**Background**

Workshops that press, rivet or bond small round fittings by hand want one operator to load parts while a machine does the rest. They need a six-station rotary table workstation: a floor-standing indexing press that also turns each part to its angle and takes it off when finished. Each machine is ordered by one customer, who brings the nests, punch, guard and bin. The maker assembles machines and has local suppliers for castings, mouldings, heat treatment, machining, extrusions, sheet metal, welding, printing, coating and catalogue automation parts.

**Goals**

- Press with at least 2,000 N; the structure carries 2,720 N.
- Stroke of 80 mm or more, with the depth adjustable over at least 40 mm.
- Take parts 14 to 20 mm across that stand about 35 mm above the table, and turn them to any angle before pressing.
- Set finished parts down at least 100 mm beyond the stand's left edge.
- Carry 0.3 kg a station (1.8 kg in all), a 1 kg press tool and a 0.2 kg part at the unloader.
- Finish a part every 6 s, hand loading apart, for a million strokes a year.

**Constraints**

- 60 machines a year.
- Within 1,200 mm wide, 700 mm deep and 1,700 mm high, without the supply lines; at most 150 kg.
- Table surface 650 to 850 mm above the floor.
- Supplies: 220 V single phase, 300 W; compressed air at 0.5 to 0.6 MPa. Dry indoor workshop.
- Nests in use: up to 12 mm high, with an 8 mm centre plug, four 5 mm pins on a 40 mm circle and four M5 screws on a 60 mm circle, all on the two diagonals. Punches have 16 mm shanks.
- Lockable main switch at least 600 mm above the floor (EN 60204-1).
- At an emergency stop the press force goes, the ram does not fall and a held part is not dropped. The customer's guard joins the stop circuit.
- Switchgear is serviced from the rear.

# The design

## Four jobs around one table

The operator loads at the front. The part is turned at the right rear, pressed at the rear and lifted off at the left. Stations lie 110 mm from the dial's axis, which also puts them 110 mm apart.

The hard load case is the press: 2,720 N, a million times a year. The wheel and unloader axes move less than 2 kg each.

| Choice | Taken | Weighed against it | Why that loses |
|---|---|---|---|
| Press drive | 80 mm air cylinder | Electric screw | At the cylinder's 150 mm/s, 2,000 N takes 300 W, the whole supply |
| Press frame | One column behind the ram | A column on each side | To clear the 300 mm dial they would stand where the wheel and unloader work |
| Table drive | Cam indexer | Geared servo | 10 arcmin of gear play is 0.32 mm at a station |
| Turning the part | Friction wheel on its rim | Rotating nests | Six nests would each need bearings, and customers' nests are fixed |
| Unloading | Gripper on two air axes | Push-off arm | It cannot lift a part out of a nest |

## Keeping the press force out of the indexer

An 80 mm bore with a 25 mm through rod has 4,536 mm². It gives 2,268 N at 0.5 MPa and 2,720 N at 0.6 MPa. A 63 mm bore with the same rod gives only 1,313 N at 0.5 MPa.

On the dial alone, 2,720 N × 110 mm = 299 N m would bend the indexer's 25 mm output journal to 195 MPa. A hardened anvil therefore stands 0.1 mm under the pressed station, set by a shim. The force returns through base plate, column and head, not through the stand. The base plate is 15 mm steel; aluminium would bend three times as far.

The ram is 145 mm in front of the 35 mm column. The moment is 394 N m, or 94 MPa in the full section. With the head raised 30 mm, part of its key seat lies bare below it; there the section modulus is about 3,560 mm³ and the stress 114 MPa, direct pull included. The column plate's two front M8 screws each take about 3.4 kN, well under their preload.

The head is clamped by two M8 screws. At 15 kN each and a friction of 0.1 they hold about 6 kN, less what closing the slit takes. An M12 screw with a knob sets the height by 30 mm each way. A long nut on the upper rod lands on a pad and sets the stroke from 55 to 100 mm.

## Turning the table and stopping it

The indexer moves the dial 60° in 270° of camshaft turn and locks it for the other 90°. A 90 W motor drives it one to one through a toothed belt. A flag with an 86° lobe tells the controller when to switch off. The motor then has 3.6 turns to stop inside the dwell; its overrun with the brake must be measured before release. One dowel through flange, hub and dial lets them fit only one way.

## Turning the part, then lifting it off

A 60 mm polyurethane tyre meets a 16 mm part after 25 mm of the slide's 40 mm. Two springs take the other 15 mm and press with about 18 N. A 20 mm part uses 17 mm of the 18 mm float. The wheel's hub passes 19 mm above the dial.

The gripper's pads open to 22 mm and close to 12 mm. The carriage runs on a ball rail; the rodless cylinder's slider only pushes it and floats by 1 mm, so the two guides don't fight.

| Axis | Needs | Has |
|---|---|---|
| Dial | 0.05 kg m² × 23 rad/s² = 1.2 N m, at most 0.45 N m at the camshaft | 6.8 N m at the camshaft; taper roller bearings |
| Ram | 2,000 N | 2,268 N before losses |
| Wheel slide | about 20 N | 150 N; 15 mm ball rail |
| Wheel | 20 N × 30 mm at friction 1 = 0.6 N m | 1 N m |
| Traverse | 2 kg × 5 m/s² = 10 N | 155 N; 12 mm ball rail |
| Lift | about 1 kg, 10 N | 130 N; guide rod in a ball bush |
| Grip | 2 N of weight on two pads at friction 0.2: 5 N each | 42 N |

If the wheel jams, the slide can push with 180 N. The part touches the tyre's lower half, about 27.5 mm below the gearbox's bearing, so its 8 mm shaft sees 5 N m, or 98 MPa.

## What sixty a year asks of the pieces

Sixty sets don't carry moulds or casting patterns. Most sheet parts are flat blanks or simple folds, and most milled parts are plate shapes.

| Pieces | Material | Process |
|---|---|---|
| Uprights and rails | Mild steel S235 | Square tube, sawn, welded, powder coated |
| Deck, foot plates, motor plate, tension lug | Mild steel S235 | Laser cut, welded, powder coated |
| Nut plate | Mild steel S235 | Laser cut, tapped, blackened |
| Base plate | Mild steel S235 | Laser cut, drilled, seats bored, nickel plated |
| Leg skins, cabinet, table top, apron, plinth, console, door | Steel DC01 | Laser cut, folded where needed, powder coated |
| Control plate, socket channel, sensor angle | Galvanised DX51D | Laser cut, folded where needed |
| Dial, head, column bridge, wheel bracket, pusher, unloader blocks, fingers | Aluminium 6061-T6 | Milled, anodised |
| Wheel hub, post foot | Aluminium 6061-T6 | Turned, anodised |
| Dial hub, anvil, column foot, stroke nut, tool holder | Steel C45 | Turned; anvil hardened and ground |
| Column plate, dwell flag | Steel C45 | Milled |
| Column, post, guide rod | Hardened shaft steel | Ground bar, sawn and faced; column and guide rod tapped, column's key seats milled |
| Tyre | TPU | Sliced from tube |
| Finger pads | PETG | Printed |
| Wheel springs | Spring steel | Coiled |

The dial's spigot seat and all stations are milled in one set-up, because their relation decides whether every nest meets the ram. Indexer, motors, cylinders, rails, gripper, valves, switchgear, screen and lamp are bought.

## Wires and air

Apart from the main switch and the air unit on the right leg, switchgear and valves sit on one plate behind the rear door. Eight keyed plugs, two sensor plugs and the air tubes join it to the plinth; with these, four screws and the mains leads' clip on the right leg undone, the plinth lifts off. Mains leads rise apart from the 24 V bundle. A wrapped loom climbs at the left to press and unloader, with 8 mm tube for the press and 4 or 6 mm for the small cylinders.

At a stop the safety relay drops motor, stepper, valve coils and air. The press valve vents the upper chamber, and a check in the lower line holds the ram. Other checks hold the lift up and the jaws shut.

## Assembly and service

1. Weld and coat the stand; lower the control plate in through the table opening.
2. Build the plinth with base plate, indexer, motor, belt and console. Set it on the table and plug it in.
3. Fit anvil, hub and dial, then wheel unit, unloader and press.
4. Put a mandrel from the tool holder into a station's centre hole, then tighten column plate and head clamp. The dowels' 6.6 mm holes in the base plate leave room for this.
5. Fit lamp, covers and door.

Belt and dwell sensor are reached from the cabinet through the table opening.

## Check against the brief

| Target | Verdict |
|---|---|
| 2,000 N press force | Not shown: 2,268 N at a full 0.5 MPa leaves 268 N for seal friction and two regulators in line; their losses must be measured at a 0.5 MPa supply, and the bore enlarged if they take more, with the press's regulator then set to keep the force within 2,720 N |
| Structure at 2,720 N | Single load met: 114 MPa in the column, under half of even mild steel's 235 MPa yield. For a million strokes a year, fatigue at the key seats' notches must be worked out, then tested |
| Stroke and depth | Met: 100 mm (at least 80), adjustable over 45 mm (at least 40) |
| Parts 14 to 20 mm | Sizes met: pads open to 22 mm and close to 12 mm, and the float has 1 mm left. Any angle: not met without a part sensor; accuracy to be tested |
| Set down 100 mm beyond the stand | Met: the part's axis lands 115 mm beyond the table and 110 mm beyond the foot pads |
| Payloads | Met, by the axis table; the ram lifts its 1 kg tool with the same piston area |
| 6 s a part | To be tested; indexing and all unloader strokes take 3.6 s. The bought units' life at this yearly count is to be asked of their makers |
| Table surface | Met: 748 mm (650 to 850) |
| Size | Met: about 1,040 × 606 × 1,490 mm with hose loops and the head raised (limit 1,200 × 700 × 1,700) |
| 150 kg | Met by estimate: 115 kg |
| 300 W | Missed while the motor starts: 2.5 A at 220 V is 550 VA, on top of 84 W at 24 V; running, the motor with its brake draws 220 VA, which with the 84 W isn't shown to stay within 300 W either. Before release a smaller motor, picked once the indexer's own friction is measured, must bring the measured draw, starting and 24 V loads included, within 300 W; indexing may become slower. The model still has the 90 W motor |
| Main switch | Met: 657 mm (at least 600) |
| Nests and punches | Met: the dial has the centre, pin and screw holes asked for; 12 mm nests pass 3 mm under the gripper; 16 mm tool bore |
| Stop behaviour, guard contacts | Provided, to be tested; the customer's guard isn't in the model, and its two contacts go in series with the stop button's |
| Switchgear from the rear | Met: behind the rear door; the main switch's body is reached from there through the table opening |
| 60 a year | Met: no moulds or patterns |

Weak spots:

- The column tilts the ram by about 4 mrad at full force, and by about 5 mrad with the head raised; the base plate adds to this. Lower pressure would give up the 2,000 N, so the buyer must be asked what tilt the tools bear; if it is less, column and base plate must be thicker.
- The dial must bend 0.1 mm before the anvil takes over, so the indexer still feels part of each stroke. That share must be worked out and held against the indexer's rated load; a thicker shim lowers it.
- The wheel counts steps and does not see the part. It can't find the starting angle, and if the tyre slips, the angle is wrong. The part sensor that this needs isn't in the model yet; the brief doesn't leave it to the customer, so it must be added to the machine, whose controller has two inputs free.
- After every height change the ram must be set on the mandrel again.

design.py (build123d, millimetres) builds the pieces and their assembly, and ends with product, the parts list, where each made piece names the folder of its shop programs. Its other words: bodies: what moves as one, the first standing still; joins: how the copies of a body hold; joints: a tree, each at 0 in the pose drawn; stops: copies that meet at the end of a range; couples: gears, screws, belts and cables; followers: pushed along until they touch; springs: their two ends; cables: drawn only; order: each copy with the way it comes from, and how far; show: about six seconds of the product at work; pushed: stays until it is moved on; yearly: how many are made in a year; spec: the ratings, loads, sizes and flows of such a product; drives: what moves each axis; tools: tool points with their payload; unit: two parts of one bought reducer or screw. Part 1 of 5:

FILE: design.py
"""Rotary table workstation: a six-station indexing press with an orienting wheel and an unloader."""

import math
from functools import cache

from build123d import *


UP, DOWN, LEFT, RIGHT, FRONT, REAR = (0, 0, 1), (0, 0, -1), (-1, 0, 0), (1, 0, 0), (0, -1, 0), (0, 1, 0)
ORIGIN = (0, 0, 0)

# Metric screws, by thread
PITCH = {3: 0.5, 4: 0.7, 5: 0.8, 6: 1, 8: 1.25, 10: 1.5, 12: 1.75, 20: 1.5}
CLEAR = {3: 3.4, 4: 4.5, 5: 5.5, 6: 6.6, 8: 9, 10: 11}
HEAD = {3: 5.5, 4: 7, 5: 8.5, 6: 10, 8: 13, 10: 16}
RECESS = {3: 6.5, 4: 8, 5: 10, 6: 11, 8: 15, 10: 18}
SUNK = 2.24  # ISO 10642 head, in diameters
SUNK_DEPTH = {m: m + 0.5 for m in RECESS}
LEAD_IN, SLIP = 0.5, 0.04  # bores for ground shafting are opened by the slip
KEY_PLAY, KEY_ROOM = 0.02, 0.3  # of a keyway, beside and over its key
WASHER, WASHER_T = (8.4, 16), 1.6  # ISO 7089 M8
CLINCH = {4: (5.4, 7.9, 2), 6: (8.7, 11, 4)}  # self-clinching nuts: hole, body, height
CLINCH_HOLE, RIVET_HOLE, RIVET_FLANGE, STUD_D = CLINCH[4][0], 6, 0.8, 4  # M4 in sheet and in tube
PORTS = {"M5": (5, 0.8, 4), "G1/8": (9.73, 0.907, 6), "G3/8": (16.66, 1.337, 9)}  # ISO 228: diameter, pitch, length

# Stand
SHEET, SKIN, PLATE = 2, 1.5, 6
TABLE_W, TABLE_D, TABLE_R, TABLE_Z, APRON_H = 660, 600, 30, 620, 85
TABLE_OPENING = ((-275, 275), (-38, 215))  # motor, belt, flag and dwell sensor are reached through it from the cabinet
TUBE, TUBE_WALL, TUBE_R = 35, 2, 2
LEG_SPAN, LEG_FRONT, LEG_Z = 640, -160, 70
LEG_REAR, VENT_HOLE = 290, 3.5
LEG_TOP = TABLE_Z - SHEET
LEG_X = (LEG_SPAN - TUBE) / 2
LEG_MID, SKIN_Z = (LEG_FRONT + LEG_REAR) / 2, (LEG_Z + LEG_TOP) / 2
UPRIGHTS = [(x, y) for x in (-LEG_X, LEG_X) for y in (LEG_FRONT + TUBE / 2, LEG_REAR - TUBE / 2)]
FOOT_PLATE = 12
UPRIGHT_Z = LEG_Z + FOOT_PLATE
UPRIGHT_L = LEG_TOP - UPRIGHT_Z
LEG_RAIL_L = LEG_REAR - LEG_FRONT - 2 * TUBE
FOOT_D, FOOT_PAD, FOOT_CONE, FOOT_STUD = 66, 10, 32, 100
CABINET_W, CABINET_FRONT = LEG_SPAN - 2 * TUBE, -45
CABINET_D = LEG_REAR - CABINET_FRONT
SILL_H, BULKHEAD_HOLE, SILENCERS = 90, 16.3, [(-190, 60), (-130, 60)]
PANEL_RAIL_Z, REAR_RAIL_Z = (130, 565), 527
DOOR_W, DOOR_Z, DOOR_SCREW_Z = 630, (162, 532), (185, 345, 505)
DOOR_Y = LEG_REAR + RIVET_FLANGE
VENT_L, VENT_W, VENT_PITCH, VENT_Z = 70, 4, (100, 14), (225, 455)

# Plinth and deck
DECK_W, DECK_D, DECK_Z = 600, 496, 700
PLINTH_H = DECK_Z - PLATE - TABLE_Z
COVER_FOOT = 22
COVER_SCREWS = [(142.5 * k, 60) for k in range(-2, 3)] + [(-285, 21), (285, 21)]  # x, height over the table
PLINTH_FOOT, PLINTH_BOLT_X, PLINTH_BOLT_IN = 30, 250, 17
PLINTH_WINDOW = (530, 34, 32)  # width, height, middle over the table
LOOM_Y, LOOM_Z, LOOM_HOLE = 195, 657, 34
DECK_HOLE, KEY_HOLE = 22, 10
ISOLATOR_Y, GLAND_Y, MAINS_Z, ISOLATOR_W, ISOLATOR_L = 120, 200, 657, 48, 52  # in the right wall, over the 600 of EN 60204-1
BUNDLE_X, BUNDLE_Y, BUNDLE_D, BUNDLE_CLIPS_Y = 230, 135, 14, (80, -20)  # the 24 V leads under the deck

# Dial and base plate
DIAL_X, DIAL_Y, DIAL_D, DIAL_T, DIAL_Z = -200, -75, 300, 12, 736
STATIONS, STATION_R, NEST_BORE, NEST_PIN, NEST_PIN_R, NEST_SCREW_R = 6, 110, 8, 5, 20, 30
WORK_D = 16  # wheel and gripper take parts of 14 to 20 that stand about 35 over the dial
DIAL_SCREW_R, DIAL_LIFT_R, DIAL_CLOCK = 20, 11, 60
SPIGOT_D, SPIGOT_H = 30, 3
BASE_W, BASE_FRONT, BASE_REAR, BASE_T = 200, -220, 225, 15
BASE_Z = DECK_Z + BASE_T
BASE_SCREWS = [(DIAL_X + x, y) for x in (-66, 66) for y in (-150, 140, 205)]
OUTRIGGER_W, OUTRIGGER_END = 60, -374
HUB_D, HUB_H, HUB_PILOT, HUB_SCREW_R, HUB_SUNK = 84, 22, 20, 34, 10
DOWEL, HUB_DOWEL_L, HUB_DOWEL_UP = 6, 35, 6  # one pin through flange, hub and dial lets them fit one way only
ANVIL_D, ANVIL_SEAT, ANVIL_GAP, ANVIL_SUNK, ANVIL_SHIM = 40, 2, 0.1, 1, 0.5  # the shim is chosen to give the gap
ANVIL_Z = BASE_Z - ANVIL_SEAT + ANVIL_SHIM
ANVIL_H = DIAL_Z - ANVIL_GAP - ANVIL_Z
HOME_R, SENSOR_D, SENSOR_HOLE, SENSOR_L, SENSOR_GAP, SENSOR_PLUG_L = 80, 12, 12.5, 50, 2, 28

# Cam indexer, from the turret's axis at the camshaft's height
CAM_Z, CAM_CENTRES, CAM_R, CAM_L, CAM_MOTION, CAM_PLAY = 646, 60, 42, 60, 270, 0.25
ROLLER_D, ROLLER_IN, ROLLER_OUT = 14, 24, 34
INDEXER_X, INDEXER_Y, INDEXER_Z = (-62, 62), (-52, 112), (-46, DECK_Z - CAM_Z)
INDEXER_PILOT, INDEXER_CAP_D, INDEXER_ROOM = 90, 86, 40
INDEXER_SCREWS = [(x, y) for x in (-51, 51) for y in (-40, 100)]
INDEXER_DOWEL, OIL_PLUG_Y = (51, -15), 92
INDEXER_OPENING = ((DIAL_X - 72, DIAL_X + 72), (DIAL_Y - 56, DIAL_Y + 116))
JOURNAL, BEARING_D, BEARING_W, SEAL_D, SEAL_W = 25, 47, 15, 40, 7  # taper roller bearing 32005, lip seal 25 x 40 x 7
TURRET_BEARING_Z, CAM_BEARING_X = (-31, 35), 42
CAM_Y = DIAL_Y + CAM_CENTRES

# Belt drive
SHAFT_D, KEY_W, KEY_L, KEY_SEAT, KEY_AT = 15, 5, 22, 4.5, 16  # DIN 6885
CAM_KEY_L, CAM_KEY_AT = 45, 4.5  # one key clocks pulley and flag; its seat points down in mid-dwell
KEYWAY = (KEY_W + KEY_PLAY, KEY_SEAT + KEY_W + KEY_ROOM)
PULLEY_X, PULLEY_D, PULLEY_TEETH, PULLEY_L, PULLEY_SCREW_AT = -108, 37, 24, 28, 24  # HTD 5M
BELT_CENTRES, BELT_W, BELT_T = 100, 15, 2
MOTOR_X, MOTOR_Y, MOTOR_SQUARE, MOTOR_HOLES, MOTOR_L = -70, CAM_Y + BELT_CENTRES, 90, 73.5, 235
GEARHEAD_L, GEARHEAD_OFFSET, GEARHEAD_PILOT = 75, 18, 34  # 90 mm frame, parallel shaft
MOTOR_PLATE_W, MOTOR_PLATE_H, MOTOR_SLOT = 116, 98, 16
NUT_PLATE_W, NUT_PLATE_T, NUT_PLATE_RIM, TENSION_LUG = 92, 12, 19, (24, 62)
MOTOR_KEY_ANGLE = -60  # turned so, the pulley's screw is reached through the nut plate's open side
FLAG_X, FLAG_T, FLAG_HUB, FLAG_R = -123, 10, 30, 22
SENSOR_ANGLE_X, SENSOR_ANGLE_Z, SENSOR_ANGLE_LEGS, SENSOR_ANGLE_W = 67, -34, (62, 14), 50
SENSOR_ANGLE_SCREWS = [(51, INDEXER_Y[1], z) for z in (-20, 20)]

# Press
RAM_Y, COLUMN_Y, COLUMN_D, COLUMN_TOP = DIAL_Y + STATION_R, 180, 35, 1208
SOLE_W, SOLE_D, SOLE_T, SOLE_SCREWS = 118, 86, 12, (100, 60)
SOCKET_SQUARE, SOCKET_FLANGE, SOCKET_D, SOCKET_H, SOCKET_SCREWS = 80, 10, 68, 86, 62
SOCKET_CORNERS, SOCKET_GROOVE, SOCKET_SET_Z = 108, 47, (57, 75)
SOCKET_SIDE_Z = 30
COLUMN_DOWELS, COLUMN_DOWEL_L = [(-26, 0, 0), (26, 0, 0)], 30  # tight in foot and column plate
COLUMN_SETTING_HOLE = CLEAR[DOWEL]  # in the base plate the dowels have room, so that the ram can be set over its station
SOCKET_Z = BASE_Z + SOLE_T
HEAD_W, HEAD_H, HEAD_Z, HEAD_FRONT, HEAD_REAR = 120, 62, 970, -60, 185
HEAD_GUARD_HOLES = [(-53, -46), (53, -46)]
THROAT = COLUMN_Y - RAM_Y
COLUMN_KEY_W, COLUMN_KEY_H, COLUMN_KEY_L, COLUMN_KEY_SEAT = 10, 8, 56, 12.5  # DIN 6885
COLUMN_KEYS_Z = (55, HEAD_Z + HEAD_H / 2 - SOCKET_Z)  # one in the foot; the head slides on the other
COLUMN_KEYWAY = (COLUMN_KEY_W + KEY_PLAY, COLUMN_KEY_SEAT + COLUMN_KEY_H + KEY_ROOM)
COLUMN_SEAT_W = COLUMN_KEY_W - 0.03  # P9, so that the keys sit tight
SLIT, HEAD_CLAMP_X, HEAD_CLAMP_Z = 2, 42, (16, 46)
JACK_R, JACK_ANGLE, JACK_D, JACK_L, HEAD_TRAVEL = 36, 230, 12, 350, 30  # so near the greased column that the head can't cock
JACK_X, JACK_Y = DIAL_X + JACK_R * math.cos(math.radians(JACK_ANGLE)), COLUMN_Y + JACK_R * math.sin(math.radians(JACK_ANGLE))
COLLAR_D, COLLAR_H, BRIDGE_W, BRIDGE_T, BRIDGE_SEAT, JACK_BUSH = 24, 10, 46, 15, 3, 16
BRIDGE_Z = COLUMN_TOP - BRIDGE_SEAT
JACK_Z = HEAD_Z - HEAD_TRAVEL - COLLAR_H
KNOB_D, KNOB_HUB, KNOB_H, KNOB_Z = 62, 28, 40, 1258
PRESS_Z = HEAD_Z + HEAD_H
PRESS_BORE, PRESS_BARREL, PRESS_BARREL_L, PRESS_STROKE, PRESS_ROD = 80, 86, 138, 100, 25
CAP_SQUARE, CAP_H, CAP_BOSS, CAP_BOSS_H, CAP_SPIGOT, TIE_PITCH, CAP_PORT_Z = 94, 37, 45, 18, 3, 70, 20
PRESS_L = 2 * CAP_H + PRESS_BARREL_L
REED_W, BAND_W, BAND_T, TIE_R = 7, 6, 0.5, TIE_PITCH / math.sqrt(2)
REED_LEAN = math.degrees(math.acos((PRESS_BARREL + REED_W) / 2 / TIE_R))  # so far round from its tie rod a switch lies flat on the barrel
REED_REACH = TIE_R * math.sin(math.radians(REED_LEAN))
PISTON_H, CUSHION_D, CUSHION_L = 30, 32, 18
PISTON_Z = CAP_H + PRESS_BARREL_L - CAP_SPIGOT - PISTON_H
ROD_ENDS, ROD_SHOULDERS, ROD_THREAD = (-77, 428), (-47, 336), 20  # M20 x 1.5
BUFFER_D, BUFFER_T = 38, 3
STROKE_NUT_D, STROKE_NUT_L, STROKE_NUT_BORE, STROKE_NUT_THREAD = 38, 72, 26, 24
TOMMY_D = 6  # hole for a pin spanner
STROKE_NUT_Z = PRESS_L + CAP_BOSS_H + BUFFER_T + PRESS_STROKE
HOLDER_D, HOLDER_L, HOLDER_SCREW_Z = 32, 75, 14
HOLDER_BORE, HOLDER_BORE_L, HOLDER_THREAD, HOLDER_KNOCK_OUT = 16, 22, 34, 13
HOLDER_TOMMY_Z, HOLDER_LOCK_Z = 29, 51
HOLDER_Z = PRESS_Z + ROD_SHOULDERS[0] - HOLDER_L

# Wheel unit: u runs outward from the dial's axis, v across it, heights from the deck
WHEEL_ANGLE, WHEEL_U, WHEEL_D, TYRE_Z, TYRE_H = 30, 173, 60, 70, 26
WHEEL_HUB_D, WHEEL_HUB_H = 38, 3  # the shoulder under the tyre runs 19 over the dial, and passes over nests up to 15 high
TYRE_BORE, TYRE_HOLE, WHEEL_SHAFT, WHEEL_SHAFT_L, WHEEL_SCREW_Z = 30, 5.2, 8, 25, 22
GUIDE_U, GUIDE_L, GUIDE_PITCH, GUIDE_H, GUIDE_BLOCK_U, GUIDE_HOLES = 230, 160, 60, 28, 232, 26  # HGH15
BRACKET_W, BRACKET_T, BRACKET_U, BRACKET_L, BRACKET_H, LUG_H = 42, 6, 202, 64, 112, 19
BRACKET_Z = GUIDE_H + BRACKET_T
BRACKET_SCREW_V, TYRE_RECESS = (-17.5, -7.5, 7.5, 17.5), 2
GUSSET_T, GUSSET_FOOT, GUSSET_TOP, GUSSET_H = 8, 38, 10, 66
GUSSET_SCREW_Z, GUSSET_SCREW_U = (10, 29), 24
SHELF_Z, GEARBOX_D, GEARBOX_PILOT, GEARBOX_SCREW_R = 104, 42, 22, 16
GEARBOX_STACK, STEPPER_L, STEPPER_SCREWS = (14, 32, 46), 40, (31, 31)  # tops of nose, ring and adapter; NEMA 17
SLIDE_U, SLIDE_V, SLIDE_L, SLIDE_W, SLIDE_H, SLIDE_RODS, SLIDE_STROKE = 167, -49, 92, 54, 21, 24, 40
SLIDE_SCREWS, SLIDE_PORTS = [(46, -23), (46, 23)], (12, 76)
SLIDE_MAGNET = 65  # in the middle of the piston, from the blind end with the rods out
PUSHER_U, PUSHER_T, PUSHER_Z, PUSHER_NOTCH, PUSHER_SCREWS = 314, 8, (2, 47), 18, 40
SPRING_V, SPRING_Z, SPRING_D, SPRING_WIRE, SPRING_FREE, FLOAT = 13, 40, 8.4, 0.8, 54, 18
SPRING_U = BRACKET_U + BRACKET_L
SPRING_L = PUSHER_U - SPRING_U
WHEEL_GROMMETS = [(211, -90), (270, 115)]

# Unloader
POST_X, POST_Y, POST_D, POST_L = -353, 145, 20, 310
POST_FLANGE, POST_FLANGE_T, POST_FOOT_D, POST_FOOT_H, POST_SCREWS = (42, 58), 8, 36, 80, (30, 44)
POST_CORNERS, POST_SET_Z = 68, (25, 62)
BEAM_Z, BEAM_H, BEAM_Y, BEAM_T, BEAM_END = 917, 36, 98, 22, -288
TRAVERSE, TRAVERSE_Y, SLIDER_L, END_T, END_GAP = 150, 58, 66, 16, 10
TRAVERSE_SPAN = TRAVERSE + SLIDER_L + 2 * END_GAP
BEAM_L = TRAVERSE_SPAN + 2 * END_T
BEAM_X = BEAM_END - BEAM_L / 2
SLIDER_X = BEAM_X + TRAVERSE / 2
BEAM_LUG, BEAM_LUG_REAR, BEAM_CLAMP_X = (-18, 28), 17, 19
RAIL_L, RAIL_PITCH, RAIL_H, RAIL_HOLES = 220, 25, 13, 20  # MGN12H
END_FRONT, END_SCREW_Z, STOP_Y, STOP_Z = 40, 10, 81, 9
STOP_D, STOP_PITCH, STOP_CAP, STOP_L = 8, 1, 8.6, 44  # shock absorber 0806
CARRIAGE_W, CARRIAGE_T, CARRIAGE_SCREWS, CARRIAGE_SUNK = 44, 8, 35, 3
SLIDER_GAP, DRIVE_BUSH_D, DRIVE_SLOT = 1, 6, (8.3, 6.3)  # the slider floats by 1 each way across its tube; only the rail guides
CARRIAGE_BACK_H = BEAM_H + 2 * SLIDER_GAP
CARRIAGE_Z, CARRIAGE_REAR = BEAM_Z - CARRIAGE_BACK_H / 2, BEAM_Y - RAIL_H
MAGNET_D, MAGNET_L, MAGNET_ARM, MAGNET_SCREWS = 4, 10, (16, 26, 7), 8  # the arm's tip passes 2 from the end switches
REED_AT = 8  # a flat switch's contact, from its screw
SLIDER_HOLES = (20, 24)
LIFT_X, LIFT_Y, LIFT_STROKE, LIFT_NOSE, LIFT_ROD = -345, DIAL_Y + STATION_R / 2, 75, 22, 8
LIFT_CAP_D, LIFT_CAP_H, LIFT_BARREL, LIFT_L, LIFT_PORTS, LIFT_ROD_TOP = 28, 24, 22, 218, (15, 203), 420
LOOM_D, CLIP_W, CLIP_T, CLIP_LEAN = 22, 12.7, 1.6, 20
SLEEVE_D, SLEEVE_L = 20, 56
SLEEVE_THREAD, LIFT_THREAD = 16, 90  # the rod stays plain for 37 inside the sleeve, so that no thread reaches the seal
GUIDE_ROD_OFFSET, GUIDE_ROD_L, GUIDE_BUSH_D, GUIDE_BUSH_L = 30, 190, 15, 24  # LM8UU
MOUNT_X, MOUNT_Y, MOUNT_T, MOUNT_Z, MOUNT_SEAT = (-26, 22), (-40, 24), 12, 862, 6
GRIPPER_X, GRIPPER_W, GRIPPER_T, GRIPPER_SCREWS = (-26, 22), 48, 24, [(-6, -17), (-6, 17)]
GRIPPER_Z = MOUNT_Z - GRIPPER_T / 2
JAW_L, JAW_IN, JAW_OUT, JAW_STROKE, JAW_SCREWS = 16, 8, 16, 5, (5, 12)
FINGER_H, FINGER_L, FINGER_OUT, FINGER_BLADE = 16, 57, 31, 5.5
PAD_L, PAD_X = 39, 21
PAD_H, PAD_Y, PAD_SCREWS = 20, (WORK_D / 2 + 3, 34), (41, 52)
PICK_X = DIAL_X - STATION_R * math.cos(math.radians(30))

# Console, from the middle of its front bottom edge
CONSOLE_X, CONSOLE_Y, CONSOLE_W, CONSOLE_D, CONSOLE_H, CONSOLE_KNEE, CONSOLE_LEAN = 199, -150, 180, 75, 203, 66, 17
CONSOLE_TOP_Y = (CONSOLE_H - CONSOLE_KNEE) * math.tan(math.radians(CONSOLE_LEAN))
CONSOLE_LIP, CONSOLE_SCREW_X, CONSOLE_SCREW_IN, CONSOLE_FOOT_Y, CONSOLE_WAY_Y = 22, 70, 14, (16, 54), 50
SCREEN_AT, SCREEN_BEZEL, SCREEN_CUTOUT, DISPLAY = 71, (130, 104), (120, 93), (95, 54)
SCREEN_PORTS = (0, -25)  # RS-485 and 24 V, across its back
SWITCH_HOLE, SWITCH_PITCH, SWITCH_Z = 22.3, 44, 38  # IEC 60947-5-1
BUTTON_D = 23
BUTTON_BARB = [(0, 3), (BUTTON_D, 3), (BUTTON_D + 0.8, 5), (BUTTON_D, 5)]
SWITCH_X = [SWITCH_PITCH * (k - 1.5) for k in range(4)]

# Lamp, from the middle of its base
LAMP_X, LAMP_Y, LAMP_BASE, LAMP_BASE_H, LAMP_SCREWS, NECK_D = 74, -107, 66, 52, 52, 12
NECK = [(0, LAMP_BASE_H), (2, 130), (6, 210), (3, 270), (-14, 322), (-48, 362), (-98, 385), (-155, 391), (-193, 389)]
SHADE_D, SHADE_H, SHADE_AT, SHADE_TILT = 94, 42, (-256, 376), -4

# Control plate
PANEL_W, PANEL_Z, PANEL_SCREW_X = 540, (115, 580), (-255, 0, 255)
PANEL_Y = CABINET_FRONT + SKIN + TUBE + RIVET_FLANGE + SHEET
ROW_X, ROW_L, ROW_Z, DUCT_Z, ROW_SCREWS = 90, 280, (460, 320, 180), (530, 390, 250), (-133, 133)
DIN_W, DIN_H = 35, 7.5  # EN 60715
DUCT_W, DUCT_H, DUCT_PITCH = 25, 60, 10
MODULES = {  # x, row, width, height, depth
    "Controller": (30, 0, 130, 90, 75), "Relay board": (160, 0, 110, 90, 56), "Power supply": (-10, 1, 50, 90, 100),
    "Safety relay": (40, 1, 30, 90, 100), "Contactor": (90, 1, 45, 80, 80), "Solid-state relay": (140, 1, 30, 80, 90),
    "Stepper driver": (190, 1, 34, 90, 76), "Breaker": (190, 2, 36, 82, 70), "Terminal strip": (40, 2, 120, 50, 56),
    "Earth terminal": (140, 2, 50, 50, 56)}
PLATE_STUD, FLOOR_STUD, DOOR_STUD, PLINTH_STUD = (-70, 190), (200, 120), (240, 185), (10, 670)  # earth studs
MANIFOLD_X, MANIFOLD_Z, MANIFOLD_L, MANIFOLD_T, MANIFOLD_SCREWS, VALVES, VALVE_PITCH = -160, 400, 150, 24, 138, 5, 24
MANIFOLD_H, MANIFOLD_PORTS, FITTING_L = 60, (-54, -18, 18, 54), 14  # the press's supply, two exhausts, the others' supply
CHECK_VALVE_H, CHECKED = 30, (0, 2, 3)  # of the valves for press, traverse, lift, gripper and slide
VALVE_X = [MANIFOLD_X + VALVE_PITCH * (k - 2) for k in range(VALVES)]
CHANNEL_W, CHANNEL_D, CHANNEL_Z, CHANNEL_SCREW_Z = 38, 66, (225, 550), (237, 536)
PLUG_X, PLUG_L, PLUG_BACK = 248, 40, 12
SIGNAL_PLUGS = {name: 505 - 32 * k for k, name in enumerate(("loom", "lamp", "stepper", "console", "stop", "slide"))}
MAINS_PLUGS = {"motor": 295, "supply": 263}
PLUG_Z = SIGNAL_PLUGS | MAINS_PLUGS

# Air unit, on the outside of the right leg
AIR_Y, AIR_Z, AIR_L, AIR_OUT, AIR_SCREWS = 160, 450, 180, 36, [(x, z) for x in (-48, 48) for z in (36, -36)]
AIR_HAND, AIR_FILTER, AIR_DUMP, AIR_PRESS, AIR_OUTLETS = -70, -25, 12, 70, (34, 97)  # along the unit
AIR_WAY_Y, AIR_WAY_Z = 130, 200

# Where the groups stand
INDEXER = Pos(DIAL_X, DIAL_Y, CAM_Z)
CAMSHAFT = Pos(DIAL_X, CAM_Y, CAM_Z)
PRESS = Pos(DIAL_X, RAM_Y, PRESS_Z)
PRESS_ENDS = [PRESS, PRESS * Pos(0, 0, PRESS_L) * Rot(180, 0, 0)]
WHEEL_UNIT = Pos(DIAL_X, DIAL_Y, DECK_Z) * Rot(0, 0, WHEEL_ANGLE)
WHEEL_DRIVE = WHEEL_UNIT * Pos(WHEEL_U, 0, SHELF_Z)
SLIDE = WHEEL_UNIT * Pos(SLIDE_U, SLIDE_V, SLIDE_H / 2)
LIFT = Pos(LIFT_X, LIFT_Y, CARRIAGE_Z)
GRIPPER = Pos(LIFT_X, LIFT_Y, GRIPPER_Z)
JAWS = [GRIPPER * Pos(GRIPPER_X[1], 0, 0) * Rot(turn, 0, 0) for turn in (0, 180)]
CONSOLE = Pos(CONSOLE_X, CONSOLE_Y, DECK_Z)
SCREEN = Pos(0, 0, CONSOLE_KNEE) * Rot(90 - CONSOLE_LEAN, 0, 0) * Pos(0, SCREEN_AT, 0)
LAMP = Pos(LAMP_X, LAMP_Y, DECK_Z)
SHADE = Pos(SHADE_AT[0], 0, SHADE_AT[1]) * Rot(0, SHADE_TILT, 0)
AIR_UNIT = Pos(LEG_SPAN / 2 + RIVET_FLANGE, AIR_Y, AIR_Z) * Rot(0, 0, -90)


# ---- Features. Each works on the part that is being built; "out" is the way that the face looks.

def facing(spot, out, x=None):
    return Plane(origin=spot, x_dir=x, z_dir=out).location


def spot(place, *point):
    return tuple((place * Pos(*point)).position) if point else tuple(place.position)


def about(size, middle=0):
    return middle - size / 2, middle + size / 2


def corners(w, d, z=0, x=0, y=0):
    return [(u, v, z) for u in about(w, x) for v in about(d, y)]


def circle(r, count, start=0, z=0, x=0, y=0):
    turns = [math.radians(start + 360 * k / count) for k in range(count)]
    return [(x + r * math.cos(t), y + r * math.sin(t), z) for t in turns]


def block(x, y, z, r=0, mode=Mode.ADD):
    with BuildSketch(Plane.XY.offset(z[0])) as outline:
        with Locations((sum(x) / 2, sum(y) / 2)):
            RectangleRounded(x[1] - x[0], y[1] - y[0], r) if r else Rectangle(x[1] - x[0], y[1] - y[0])
    extrude(outline.sketch, z[1] - z[0], mode=mode)


def pocket(x, y, z, r=0):
    block(x, y, z, r, Mode.SUBTRACT)


def prism(points, height, plane=Plane.XY, mode=Mode.ADD):
    """An extruded outline; a third number at a corner is its radius."""
    with BuildSketch(plane) as outline:
        with BuildLine():
            Polyline(*[p[:2] for p in points], close=True)
        make_face()
        for u, v, r in (p for p in points if len(p) == 3):
            fillet(outline.vertices().sort_by_distance((u, v, 0))[0], r)
    extrude(outline.sketch, height, dir=plane.z_dir, mode=mode)


def turn(profile, axis=Axis.Z, mode=Mode.ADD):
    """A revolved outline of (diameter, place along the axis)."""
    with BuildSketch(Plane.XZ) as outline:
        with BuildLine():
            Polyline(*[(d / 2, s) if axis == Axis.Z else (s, d / 2) for d, s in profile], close=True)
        make_face()
    revolve(outline.sketch, axis, mode=mode)


def fold(line, t, width, r=None):
    """A bent strip, width along x. Its outside follows the line of (y, z), which turns only to the left."""
    r = r or t
    points = [Vector(p) for p in line]
    normals = [Vector(0, 0, 1).cross(b - a).normalized() for a, b in zip(points, points[1:])]
    inside = [p + (m + n) * (t / (1 + m.dot(n))) for p, m, n in zip(points, normals[:1] + normals, normals + normals[-1:])]
    bent = lambda side, radius: [(p.X, p.Y, radius) if 0 < k < len(side) - 1 else (p.X, p.Y) for k, p in enumerate(side)]
    prism(bent(points, r + t) + bent(inside, r)[::-1], width, Plane.YZ.offset(-width / 2))


def boss(spots, out, d, length):
    with Locations(*[facing(s, out) for s in spots]):
        Cylinder(d / 2, length, align=(Align.CENTER, Align.CENTER, Align.MIN))


def hexagon(flats, z, mode=Mode.ADD):
    with BuildSketch(Plane.XY.offset(z[0])) as outline:
        RegularPolygon(flats / 2, 6, major_radius=False)
    extrude(outline.sketch, z[1] - z[0], mode=mode)


def drill(spots, out, d, depth, lead_in=0):
    below = dict(align=(Align.CENTER, Align.CENTER, Align.MAX), mode=Mode.SUBTRACT)
    with Locations(*[facing(s, out) for s in spots]):
        Cylinder(d / 2, depth, **below)
        if lead_in:
            Cone(d / 2, d / 2 + lead_in, lead_in, **below)


def tap(spots, out, m, depth):
    """A blind thread, with its core drilled three pitches deeper. A thread right through is a plain hole of its size."""
    drill(spots, out, m, depth)
    drill(spots, out, round(m - PITCH[m], 1), depth + 3 * PITCH[m])


def dowel_hole(spots, out, depth):
    """Blind: reamed to this depth, and drilled a little deeper."""
    drill(spots, out, DOWEL, depth, LEAD_IN)
    drill(spots, out, DOWEL - 0.2, depth + 1.5)


def counterbore(spots, out, m, depth, sunk=None):
    drill(spots, out, CLEAR[m], depth)
    drill(spots, out, RECESS[m], sunk or SUNK_DEPTH[m])


def countersink(spots, out, m, depth, below=0):
    drill(spots, out, CLEAR[m], depth, (SUNK * m - CLEAR[m]) / 2 + below)


def shaft(d, length):
    turn([(0, 0), *shaft_profile(d, length), (0, length)])


def shaft_profile(d, length):
    return [(d - 2 * LEAD_IN, 0), (d, LEAD_IN), (d, length - LEAD_IN), (d - 2 * LEAD_IN, length)]


def square_tube(length):
    block(about(TUBE), about(TUBE), (0, length), TUBE_R)
    pocket(about(TUBE - 2 * TUBE_WALL), about(TUBE - 2 * TUBE_WALL), (0, length))


# ---- Stand

def make_front_upright():
    with BuildPart() as p:
        square_tube(UPRIGHT_L)
    return p.part


def make_rear_upright():
    with BuildPart() as p:
        square_tube(UPRIGHT_L)
        drill([(0, TUBE / 2, z - UPRIGHT_Z) for z in DOOR_SCREW_Z], REAR, RIVET_HOLE, TUBE_WALL)
    return p.part


def make_leg_rail():
    with BuildPart() as p:
        square_tube(LEG_RAIL_L)
        drill([(0, TUBE / 2, LEG_RAIL_L / 2)], REAR, VENT_HOLE, TUBE_WALL)
    return p.part


def make_cross_rail():
    with BuildPart() as p:
        square_tube(CABINET_W)
        drill([(0, TUBE / 2, CABINET_W / 2 + x) for x in PANEL_SCREW_X], REAR, RIVET_HOLE, TUBE_WALL)
    return p.part


def make_leg_skin():
    with BuildPart() as p:
        block(about(LEG_RAIL_L), about(LEG_TOP - LEG_Z - 2 * TUBE), about(SKIN))
    return p.part


def make_air_skin():
    """The right leg's skins, which carry the air unit and pass its tubes"""
    with BuildPart() as p:
        add(make_leg_skin())
        drill([(AIR_Y - x - LEG_MID, AIR_Z + z - SKIN_Z, SKIN / 2) for x, z in AIR_SCREWS], UP, RIVET_HOLE, SKIN)
        drill([(AIR_WAY_Y - LEG_MID, AIR_WAY_Z - SKIN_Z, SKIN / 2)], UP, LOOM_HOLE, SKIN)
    return p.part


def make_foot_plate():
    with BuildPart() as p:
        block(about(TUBE), about(TUBE), (0, FOOT_PLATE), TUBE_R)
        drill([ORIGIN], DOWN, 12, FOOT_PLATE)
    return p.part


def make_table_top():
    with BuildPart() as p:
        block(about(TABLE_W), about(TABLE_D), (-SHEET, 0), TABLE_R)
        pocket(*TABLE_OPENING, (-SHEET, 0), 3)
        pocket(*INDEXER_OPENING, (-SHEET, 0), 3)
        drill(corners(2 * PLINTH_BOLT_X, DECK_D - 2 * PLINTH_BOLT_IN), UP, 7, SHEET)
        drill([(CONSOLE_X + x, CONSOLE_Y + y, 0) for x, y in CONSOLE_FEET], UP, KEY_HOLE, SHEET)  # a driver reaches the console's screws
    return p.part


APRON_LINE = [(-TABLE_W / 2, TABLE_D / 2), (-TABLE_W / 2, 0), (TABLE_W / 2, 0), (TABLE_W / 2, TABLE_D / 2)]


def make_apron():
    with BuildPart() as p:
        fold(APRON_LINE, SHEET, APRON_H - SHEET, TABLE_R - SHEET)
    return p.part


CABINET_LINE = [(0, LEG_TOP - LEG_Z), (0, 0), (CABINET_D, 0), (CABINET_D, SILL_H)]


def make_cabinet():
    with BuildPart() as p:
        fold(CABINET_LINE, SKIN, CABINET_W)
        pocket(INDEXER_OPENING[0], (0, SKIN), (CAM_Z + INDEXER_Z[0] - 12 - LEG_Z, LEG_TOP))
        drill([(x, y - CABINET_FRONT, 0) for x, y in SILENCERS], DOWN, BULKHEAD_HOLE, SKIN)
        drill([(FLOOR_STUD[0], FLOOR_STUD[1] - CABINET_FRONT, 0)], DOWN, STUD_D, SKIN)
    return p.part


def make_rear_door():
    with BuildPart() as p:
        with BuildSketch():
            RectangleRounded(DOOR_W, DOOR_Z[1] - DOOR_Z[0], 4, align=(Align.CENTER, Align.MIN))
            with Locations(*[(0, z - DOOR_Z[0]) for z in VENT_Z]), GridLocations(*VENT_PITCH, 5, 3):
                SlotOverall(VENT_L, VENT_W, mode=Mode.SUBTRACT)
        extrude(amount=SKIN)
        drill([(x, z - DOOR_Z[0], SKIN) for x in (-LEG_X, LEG_X) for z in DOOR_SCREW_Z], UP, CLEAR[4], SKIN)
        drill([(-DOOR_STUD[0], DOOR_STUD[1] - DOOR_Z[0], 0)], DOWN, STUD_D, SKIN)
    return p.part


# ---- Plinth

GUIDE_SCREWS = [(GUIDE_U + GUIDE_PITCH * k, 0) for k in (-1, 0, 1)]
CONSOLE_FEET = [(x, y) for x in (-CONSOLE_SCREW_X, CONSOLE_SCREW_X) for y in CONSOLE_FOOT_Y]
DECK_WAYS = [spot(WHEEL_UNIT, u, v, 0) for u, v in WHEEL_GROMMETS] + [spot(CONSOLE, 0, CONSOLE_WAY_Y, 0)]
BUNDLE_SCREWS = [(BUNDLE_X - BUNDLE_D, y) for y in BUNDLE_CLIPS_Y]


def make_deck():
    under = lambda place, points: [(*spot(place, q[0], q[1], 0)[:2], 0) for q in points]
    with BuildPart() as p:
        block(about(DECK_W), about(DECK_D), (-PLATE, 0))
        pocket(*INDEXER_OPENING, (-PLATE, 0), 4)
        drill(under(Pos(), DECK_WAYS), UP, DECK_HOLE, PLATE)
        drill([(DIAL_X, DIAL_Y - HOME_R, 0), (LAMP_X, LAMP_Y, 0)], UP, 30, PLATE)
        drill(under(Pos(), BASE_SCREWS), UP, 6, PLATE)
        drill(under(WHEEL_UNIT, GUIDE_SCREWS) + under(SLIDE, SLIDE_SCREWS) + under(LAMP, corners(LAMP_SCREWS, LAMP_SCREWS)), UP, 4, PLATE)
        drill(under(CONSOLE, CONSOLE_FEET), UP, CLEAR[4], PLATE)
        drill(under(Pos(), BUNDLE_SCREWS), UP, 4, PLATE)
    return p.part


PLINTH_LINE = [(0, PLINTH_H), (0, 0), (PLINTH_FOOT, 0)]


def make_plinth_end():
    with BuildPart() as p:
        fold(PLINTH_LINE, SHEET, DECK_W - 2 * SHEET)
        with BuildSketch(Plane.XZ), Locations((0, PLINTH_WINDOW[2])):
            RectangleRounded(*PLINTH_WINDOW[:2], 6)
        extrude(amount=-SHEET, mode=Mode.SUBTRACT)
        drill([(x, 0, z) for x, z in COVER_SCREWS], FRONT, CLINCH_HOLE, SHEET)
        drill([(x, PLINTH_BOLT_IN, 0) for x in about(2 * PLINTH_BOLT_X)], DOWN, CLINCH[6][0], SHEET)
    return p.part


def make_plinth_right():
    with BuildPart() as p:
        block(about(DECK_D), (0, PLINTH_H), (0, SHEET))
        drill([(PLINTH_STUD[0], PLINTH_STUD[1] - TABLE_Z, SHEET)], UP, STUD_D, SHEET)
        drill([(ISOLATOR_Y, MAINS_Z - TABLE_Z, SHEET)], UP, SWITCH_HOLE, SHEET)
        drill([(GLAND_Y, MAINS_Z - TABLE_Z, SHEET)], UP, BULKHEAD_HOLE, SHEET)
    return p.part


def make_plinth_left():
    with BuildPart() as p:
        block(about(DECK_D), (0, PLINTH_H), (0, SHEET))
        drill([(LOOM_Y, LOOM_Z - TABLE_Z, SHEET)], UP, LOOM_HOLE, SHEET)
    return p.part


COVER_LINE = [(-COVER_FOOT, 0), (0, 0), (0, DECK_Z - TABLE_Z)]


def make_plinth_cover():
    with BuildPart() as p:
        fold(COVER_LINE, SHEET, DECK_W)
        drill([(x, 0, z) for x, z in COVER_SCREWS], REAR, CLEAR[4], SHEET)
    return p.part


def make_motor_plate():
    top = DECK_Z - PLATE - CAM_Z
    with BuildPart() as p:
        with BuildSketch():
            with Locations((0, top - MOTOR_PLATE_H / 2)):
                Rectangle(MOTOR_PLATE_W, MOTOR_PLATE_H)
            with Locations((-GEARHEAD_OFFSET, 0)):
                SlotCenterToCenter(MOTOR_SLOT, GEARHEAD_PILOT + 0.6, mode=Mode.SUBTRACT)
            with GridLocations(MOTOR_HOLES, MOTOR_HOLES, 2, 2):
                SlotCenterToCenter(MOTOR_SLOT, CLEAR[8], mode=Mode.SUBTRACT)  # the slots tension the belt, or free it for a change
        extrude(amount=PLATE)
    return p.part


def make_nut_plate():
    """Takes the motor's four screws, and is drawn back by the tension screw."""
    inside = NUT_PLATE_W / 2 - NUT_PLATE_RIM
    with BuildPart() as p:
        block(about(NUT_PLATE_W), about(NUT_PLATE_W), (0, NUT_PLATE_T), 4)
        pocket((-NUT_PLATE_W, inside), about(2 * inside), (0, NUT_PLATE_T), 6)
        drill(corners(MOTOR_HOLES, MOTOR_HOLES), DOWN, 8, NUT_PLATE_T)
        drill([(NUT_PLATE_W / 2, 0, NUT_PLATE_T / 2)], RIGHT, 6, NUT_PLATE_RIM)
    return p.part


def make_tension_lug():
    """From the tension screw."""
    (width, height), top = TENSION_LUG, DECK_Z - PLATE - CAM_Z
    with BuildPart() as p:
        block(about(width), (top - height, top), (0, PLATE))
        drill([ORIGIN], DOWN, CLEAR[6], PLATE)
    return p.part


SENSOR_ANGLE_LINE = [(-SENSOR_ANGLE_LEGS[0], 0), (0, 0), (0, SENSOR_ANGLE_LEGS[1])]


def make_sensor_angle():
    with BuildPart() as p:
        fold(SENSOR_ANGLE_LINE, SHEET, SENSOR_ANGLE_W)
        drill([(x - SENSOR_ANGLE_X, SENSOR_ANGLE_Z - z, 0) for x, _, z in SENSOR_ANGLE_SCREWS], DOWN, CLEAR[5], SHEET)
        drill([(FLAG_X + FLAG_T / 2 - DIAL_X - SENSOR_ANGLE_X, SENSOR_ANGLE_Z, 0)], DOWN, SENSOR_HOLE, SHEET)
    return p.part


def make_dwell_flag():
    """Its lobe spans 86 of the dwell's 90 degrees: the motor is switched off at the edge, and comes to rest on the lobe."""
    with BuildPart() as p:
        with BuildSketch():
            Circle(FLAG_R)
            Rectangle(FLAG_R + 1, FLAG_HUB, align=(Align.MAX, Align.CENTER), mode=Mode.INTERSECT)
            Circle(FLAG_HUB / 2)
        extrude(amount=FLAG_T)
        drill([(0, 0, FLAG_T)], UP, SHAFT_D, FLAG_T, LEAD_IN)
        pocket(about(KEYWAY[0]), (0, KEYWAY[1]), (0, FLAG_T))
        drill([(0, FLAG_HUB / 2, FLAG_T / 2)], REAR, 5, FLAG_HUB / 2)
    return p.part


# ---- Dial

def make_base_plate():
    on_top = lambda points: [(q[0] - DIAL_X, q[1] - DIAL_Y, BASE_T) for q in points]
    side, front, rear, end = BASE_W / 2, BASE_FRONT - DIAL_Y, BASE_REAR - DIAL_Y, OUTRIGGER_END - DIAL_X
    near, far = about(OUTRIGGER_W, POST_Y - DIAL_Y)
    with BuildPart() as p:
        prism([(-side, front), (side, front), (side, rear), (-side, rear), (-side, far, 9), (end, far), (end, near), (-side, near, 9)], BASE_T)
        drill([ORIGIN], DOWN, INDEXER_PILOT, BASE_T, LEAD_IN)
        drill([(*INDEXER_DOWEL, 0)], DOWN, DOWEL, BASE_T, LEAD_IN)
        drill([(x, COLUMN_Y - DIAL_Y, BASE_T) for x, _, _ in COLUMN_DOWELS], UP, COLUMN_SETTING_HOLE, BASE_T, LEAD_IN)
        counterbore([(x, y, BASE_T) for x, y in INDEXER_SCREWS], UP, 8, BASE_T)
        drill(on_top(BASE_SCREWS), UP, CLEAR[6], BASE_T)
        drill([(0, -HOME_R, BASE_T)], UP, SENSOR_HOLE, BASE_T)
        drill([(0, STATION_R, BASE_T)], UP, ANVIL_D, ANVIL_SEAT, LEAD_IN)
        drill([(0, STATION_R, BASE_T)] + on_top(corners(*SOLE_SCREWS, 0, DIAL_X, COLUMN_Y)), UP, 8, BASE_T)
        drill(on_top(corners(*POST_SCREWS, 0, POST_X, POST_Y)), UP, 5, BASE_T)
    return p.part


STATION_SPOTS = circle(STATION_R, STATIONS, 90, DIAL_T)
HUB_DOWEL = circle(HUB_SCREW_R, 1, 45)
DIAL_JACKS = circle(DIAL_LIFT_R, 4, DIAL_CLOCK, DIAL_T)
NEST_PINS = [q for x, y, z in STATION_SPOTS for q in circle(NEST_PIN_R, 4, math.degrees(math.atan2(y, x)) + 45, z, x, y)]
NEST_SCREWS = [q for x, y, z in STATION_SPOTS for q in circle(NEST_SCREW_R, 4, math.degrees(math.atan2(y, x)) + 45, z, x, y)]


def make_dial():
    with BuildPart() as p:
        with BuildSketch():
            Circle(DIAL_D / 2)
        extrude(amount=DIAL_T)
        drill([ORIGIN], DOWN, SPIGOT_D, SPIGOT_H + 0.5, LEAD_IN)
        drill(STATION_SPOTS, UP, NEST_BORE, DIAL_T)
        drill(NEST_PINS, UP, NEST_PIN, DIAL_T)
        drill(NEST_SCREWS, UP, 5, DIAL_T)
        countersink(circle(DIAL_SCREW_R, 4, DIAL_CLOCK, DIAL_T), UP, 5, DIAL_T)
        drill(DIAL_JACKS, UP, 4, DIAL_T)  # M4 screws jack the dial off its spigot here
        dowel_hole(HUB_DOWEL, DOWN, HUB_DOWEL_UP + 1)
        tap([(0, -HOME_R, 0)], DOWN, 4, 7.5)  # home dog
    return p.part


HUB_PROFILE = [*shaft_profile(HUB_D, HUB_H), (SPIGOT_D - 0.03, HUB_H),
               (SPIGOT_D - 0.03, HUB_H + SPIGOT_H - LEAD_IN), (SPIGOT_D - 0.03 - 2 * LEAD_IN, HUB_H + SPIGOT_H)]


def make_dial_hub():
    with BuildPart() as p:
        turn([(0, 0), *HUB_PROFILE, (0, HUB_H + SPIGOT_H)])
        drill([ORIGIN], DOWN, HUB_PILOT, SPIGOT_H + 0.5, LEAD_IN)
        counterbore(circle(HUB_SCREW_R, 4, 0, HUB_H), UP, 6, HUB_H, HUB_SUNK)
        tap(circle(DIAL_SCREW_R, 4, DIAL_CLOCK, HUB_H), UP, 5, 11)
        drill([(x, y, HUB_H) for x, y, _ in HUB_DOWEL], UP, DOWEL, HUB_H, LEAD_IN)
    return p.part


ANVIL_PROFILE = [(ANVIL_D - 1.2, 0), (ANVIL_D - 0.2, LEAD_IN), (ANVIL_D - 0.2, ANVIL_H - 1), (ANVIL_D - 2.2, ANVIL_H)]


def make_anvil():
    with BuildPart() as p:
        turn([(0, 0), *ANVIL_PROFILE, (0, ANVIL_H)])
        countersink([(0, 0, ANVIL_H)], UP, 8, ANVIL_H, ANVIL_SUNK)
    return p.part


# ---- Press

def make_column_plate():
    with BuildPart() as p:
        block(about(SOLE_W), about(SOLE_D), (0, SOLE_T), 2)
        drill(corners(*SOLE_SCREWS, SOLE_T), UP, CLEAR[8], SOLE_T)
        drill(corners(SOCKET_SCREWS, SOCKET_SCREWS, SOLE_T), UP, 8, SOLE_T)
        countersink([ORIGIN], DOWN, 10, SOLE_T)
        drill(COLUMN_DOWELS, DOWN, DOWEL, SOLE_T, LEAD_IN)
    return p.part


SOCKET_PROFILE = [(SOCKET_CORNERS, 0), (SOCKET_CORNERS, SOCKET_FLANGE), (SOCKET_D, SOCKET_FLANGE), (SOCKET_D, SOCKET_H - 2), (SOCKET_D - 4, SOCKET_H)]


def make_column_foot():
    low, high = about(2, SOCKET_GROOVE)
    with BuildPart() as p:
        turn([(0, 0), *SOCKET_PROFILE, (0, SOCKET_H)])
        turn([(SOCKET_D - 2, low), (SOCKET_D, low), (SOCKET_D, high), (SOCKET_D - 2, high)], mode=Mode.SUBTRACT)
        block(about(SOCKET_SQUARE), about(SOCKET_SQUARE), (0, SOCKET_H), mode=Mode.INTERSECT)
        drill([(0, 0, SOCKET_H)], UP, COLUMN_D + SLIP, SOCKET_H, 1)
        drill(corners(SOCKET_SCREWS, SOCKET_SCREWS, SOCKET_FLANGE), UP, CLEAR[8], SOCKET_FLANGE)
        drill([(0, -SOCKET_D / 2, z) for z in SOCKET_SET_Z], FRONT, 10, SOCKET_D / 2)
        drill([(SOCKET_D / 2, 0, SOCKET_SIDE_Z)], RIGHT, 8, SOCKET_D / 2)
        pocket(about(COLUMN_KEYWAY[0]), (-COLUMN_KEYWAY[1], 0), (0, SOCKET_H))
        dowel_hole(COLUMN_DOWELS, DOWN, (COLUMN_DOWEL_L - SOLE_T) / 2 + 1)
    return p.part


def make_column():
    length = COLUMN_TOP - SOCKET_Z
    with BuildPart() as p:
        shaft(COLUMN_D, length)
        tap([ORIGIN], DOWN, 10, 22)
        tap([(0, 0, length)], UP, 10, 22)
        with BuildSketch(Plane.XZ.offset(COLUMN_KEY_SEAT)), Locations(*[(0, z) for z in COLUMN_KEYS_Z]):
            SlotOverall(COLUMN_KEY_L, COLUMN_SEAT_W, rotation=90)
        extrude(amount=COLUMN_KEY_H, mode=Mode.SUBTRACT)
    return p.part


def make_head():
    ear = HEAD_REAR - THROAT
    with BuildPart() as p:
        block(about(HEAD_W), (HEAD_FRONT, HEAD_REAR), (0, HEAD_H), 2)
        drill([(0, 0, HEAD_H)], UP, CAP_BOSS, HEAD_H, 1)
        drill([(0, THROAT, HEAD_H)], UP, COLUMN_D + SLIP, HEAD_H, 1)
        pocket(about(COLUMN_KEYWAY[0]), (THROAT - COLUMN_KEYWAY[1], THROAT), (0, HEAD_H))
        counterbore(corners(TIE_PITCH, TIE_PITCH), DOWN, 10, HEAD_H, 16)
        drill([(JACK_X - DIAL_X, JACK_Y - RAM_Y, HEAD_H)], UP, JACK_D, HEAD_H)
        drill([(JACK_X - DIAL_X, JACK_Y - RAM_Y, 0)], DOWN, JACK_D + 2, HEAD_H / 2)
        tap([(x, y, HEAD_H) for x, y in HEAD_GUARD_HOLES], UP, 5, 10)
        drill([(HEAD_CLAMP_X, HEAD_REAR, z) for z in HEAD_CLAMP_Z], REAR, CLEAR[8], ear)
        tap([(HEAD_CLAMP_X, THROAT, z) for z in HEAD_CLAMP_Z], REAR, 8, 24)
        pocket((0, HEAD_W / 2), about(SLIT, THROAT), (0, HEAD_H))
    return p.part


def make_column_bridge():
    with BuildPart() as p:
        with BuildSketch(), Locations((JACK_R / 2, 0)):
            SlotCenterToCenter(JACK_R, BRIDGE_W)
        extrude(amount=BRIDGE_T)
        drill([ORIGIN], DOWN, COLUMN_D + 0.1, BRIDGE_SEAT, LEAD_IN)
        drill([ORIGIN], DOWN, CLEAR[10], BRIDGE_T)
        drill([(JACK_R, 0, 0)], DOWN, JACK_BUSH, BRIDGE_T, LEAD_IN)
    return p.part


HOLDER_PROFILE = [(HOLDER_D - 2, 0), (HOLDER_D, 1), (HOLDER_D, HOLDER_L - 1), (HOLDER_D - 2, HOLDER_L)]


def make_tool_holder():
    with BuildPart() as p:
        turn([(0, 0), *HOLDER_PROFILE, (0, HOLDER_L)])
        tap([(0, 0, HOLDER_L)], UP, ROD_THREAD, HOLDER_THREAD)
        drill([ORIGIN], DOWN, HOLDER_BORE, HOLDER_BORE_L, LEAD_IN)
        drill([ORIGIN], DOWN, HOLDER_KNOCK_OUT, HOLDER_L)
        drill([(-HOLDER_D / 2, 0, HOLDER_SCREW_Z)], LEFT, 5, HOLDER_D / 2)
        drill([(0, HOLDER_D / 2, HOLDER_LOCK_Z)], REAR, 5, HOLDER_D / 2)
        drill([(0, HOLDER_D / 2, HOLDER_TOMMY_Z)], REAR, TOMMY_D, HOLDER_D / 2)
    return p.part


STROKE_NUT_PROFILE = [(STROKE_NUT_D - 2, 0), (STROKE_NUT_D, 1), (STROKE_NUT_D, STROKE_NUT_L - 1), (STROKE_NUT_D - 2, STROKE_NUT_L)]

def make_stroke_nut():
    with BuildPart() as p:
        turn([(0, 0), *STROKE_NUT_PROFILE, (0, STROKE_NUT_L)])
        drill([ORIGIN], DOWN, ROD_THREAD, STROKE_NUT_L)
        drill([ORIGIN], DOWN, STROKE_NUT_BORE, STROKE_NUT_L - STROKE_NUT_THREAD, LEAD_IN)
        drill([(0, STROKE_NUT_D / 2, STROKE_NUT_L - STROKE_NUT_THREAD / 2)], REAR, TOMMY_D, TOMMY_D)
    return p.part


# ---- Wheel unit

def make_wheel_saddle():
    """From the upright's back face."""
    length = BRACKET_L - BRACKET_T
    with BuildPart() as p:
        block((0, length), about(BRACKET_W), (0, BRACKET_T))
        block((length - BRACKET_T, length), about(BRACKET_W), (0, LUG_H))
        countersink(corners(GUIDE_HOLES, GUIDE_HOLES, BRACKET_T, GUIDE_BLOCK_U - BRACKET_U - BRACKET_T), UP, 4, BRACKET_T)
        countersink([(GUSSET_SCREW_U, 0, 0)], DOWN, 3, BRACKET_T)
        tap([(0, v, BRACKET_T / 2) for v in BRACKET_SCREW_V], LEFT, 3, 8)
        drill([(length, v, SPRING_Z - GUIDE_H) for v in about(2 * SPRING_V)], RIGHT, CLEAR[4], BRACKET_T)
    return p.part


UPRIGHT_SCREWS = ([(v, GUIDE_H + BRACKET_T / 2) for v in BRACKET_SCREW_V] + [(0, BRACKET_Z + z) for z in GUSSET_SCREW_Z])
SHELF_SCREWS = [(v, SHELF_Z - BRACKET_T / 2) for v in BRACKET_SCREW_V]


def make_wheel_upright():
    """Lying on its front: x across, y up from its lower edge. The recess clears the tyre."""
    with BuildPart() as p:
        block(about(BRACKET_W), (0, BRACKET_H), (0, BRACKET_T))
        chamfer(p.edges().filter_by(Axis.Z).group_by(Axis.Y)[-1], 5)
        pocket(about(28), about(TYRE_H + 2, TYRE_Z + TYRE_H / 2 - GUIDE_H), (0, TYRE_RECESS), 3.5)
        drill([(v, z - GUIDE_H, 0) for v, z in UPRIGHT_SCREWS + SHELF_SCREWS], DOWN, CLEAR[3], BRACKET_T)
    return p.part


def make_wheel_gusset():
    with BuildPart() as p:
        prism([(0, 0), (GUSSET_FOOT, 0), (GUSSET_FOOT, 4), (GUSSET_TOP, GUSSET_H), (0, GUSSET_H)], GUSSET_T)
        tap([(0, z, GUSSET_T / 2) for z in GUSSET_SCREW_Z], LEFT, 3, 8)
        tap([(GUSSET_SCREW_U, 0, GUSSET_T / 2)], FRONT, 3, 8)
    return p.part


def make_wheel_shelf():
    reach, side = BRACKET_U - WHEEL_U, BRACKET_W / 2
    with BuildPart() as p:
        prism([(reach, -side), (reach, side), (-side, side, 16), (-side, -side, 16)], BRACKET_T)
        drill([(0, 0, BRACKET_T)], UP, GEARBOX_PILOT, BRACKET_T, LEAD_IN)
        countersink(circle(GEARBOX_SCREW_R, 4, 45), DOWN, 3, BRACKET_T)
        tap([(reach, v, BRACKET_T / 2) for v, _ in SHELF_SCREWS], RIGHT, 3, 8)
    return p.part


WHEEL_HUB_PROFILE = [(WHEEL_HUB_D - 2, 0), (WHEEL_HUB_D, 1), (WHEEL_HUB_D, WHEEL_HUB_H), (TYRE_BORE + 1, WHEEL_HUB_H),
                     (TYRE_BORE + 1, WHEEL_HUB_H + TYRE_H - 2), (TYRE_BORE - 1, WHEEL_HUB_H + TYRE_H)]  # stretches the tyre by 1


def make_wheel_hub():
    length = WHEEL_HUB_H + TYRE_H
    with BuildPart() as p:
        turn([(0, 0), *WHEEL_HUB_PROFILE, (0, length)])
        drill([(0, 0, length)], UP, WHEEL_SHAFT, length, LEAD_IN)
        drill([(0, WHEEL_HUB_D / 2, WHEEL_SCREW_Z)], REAR, 5, WHEEL_HUB_D / 2)
    return p.part
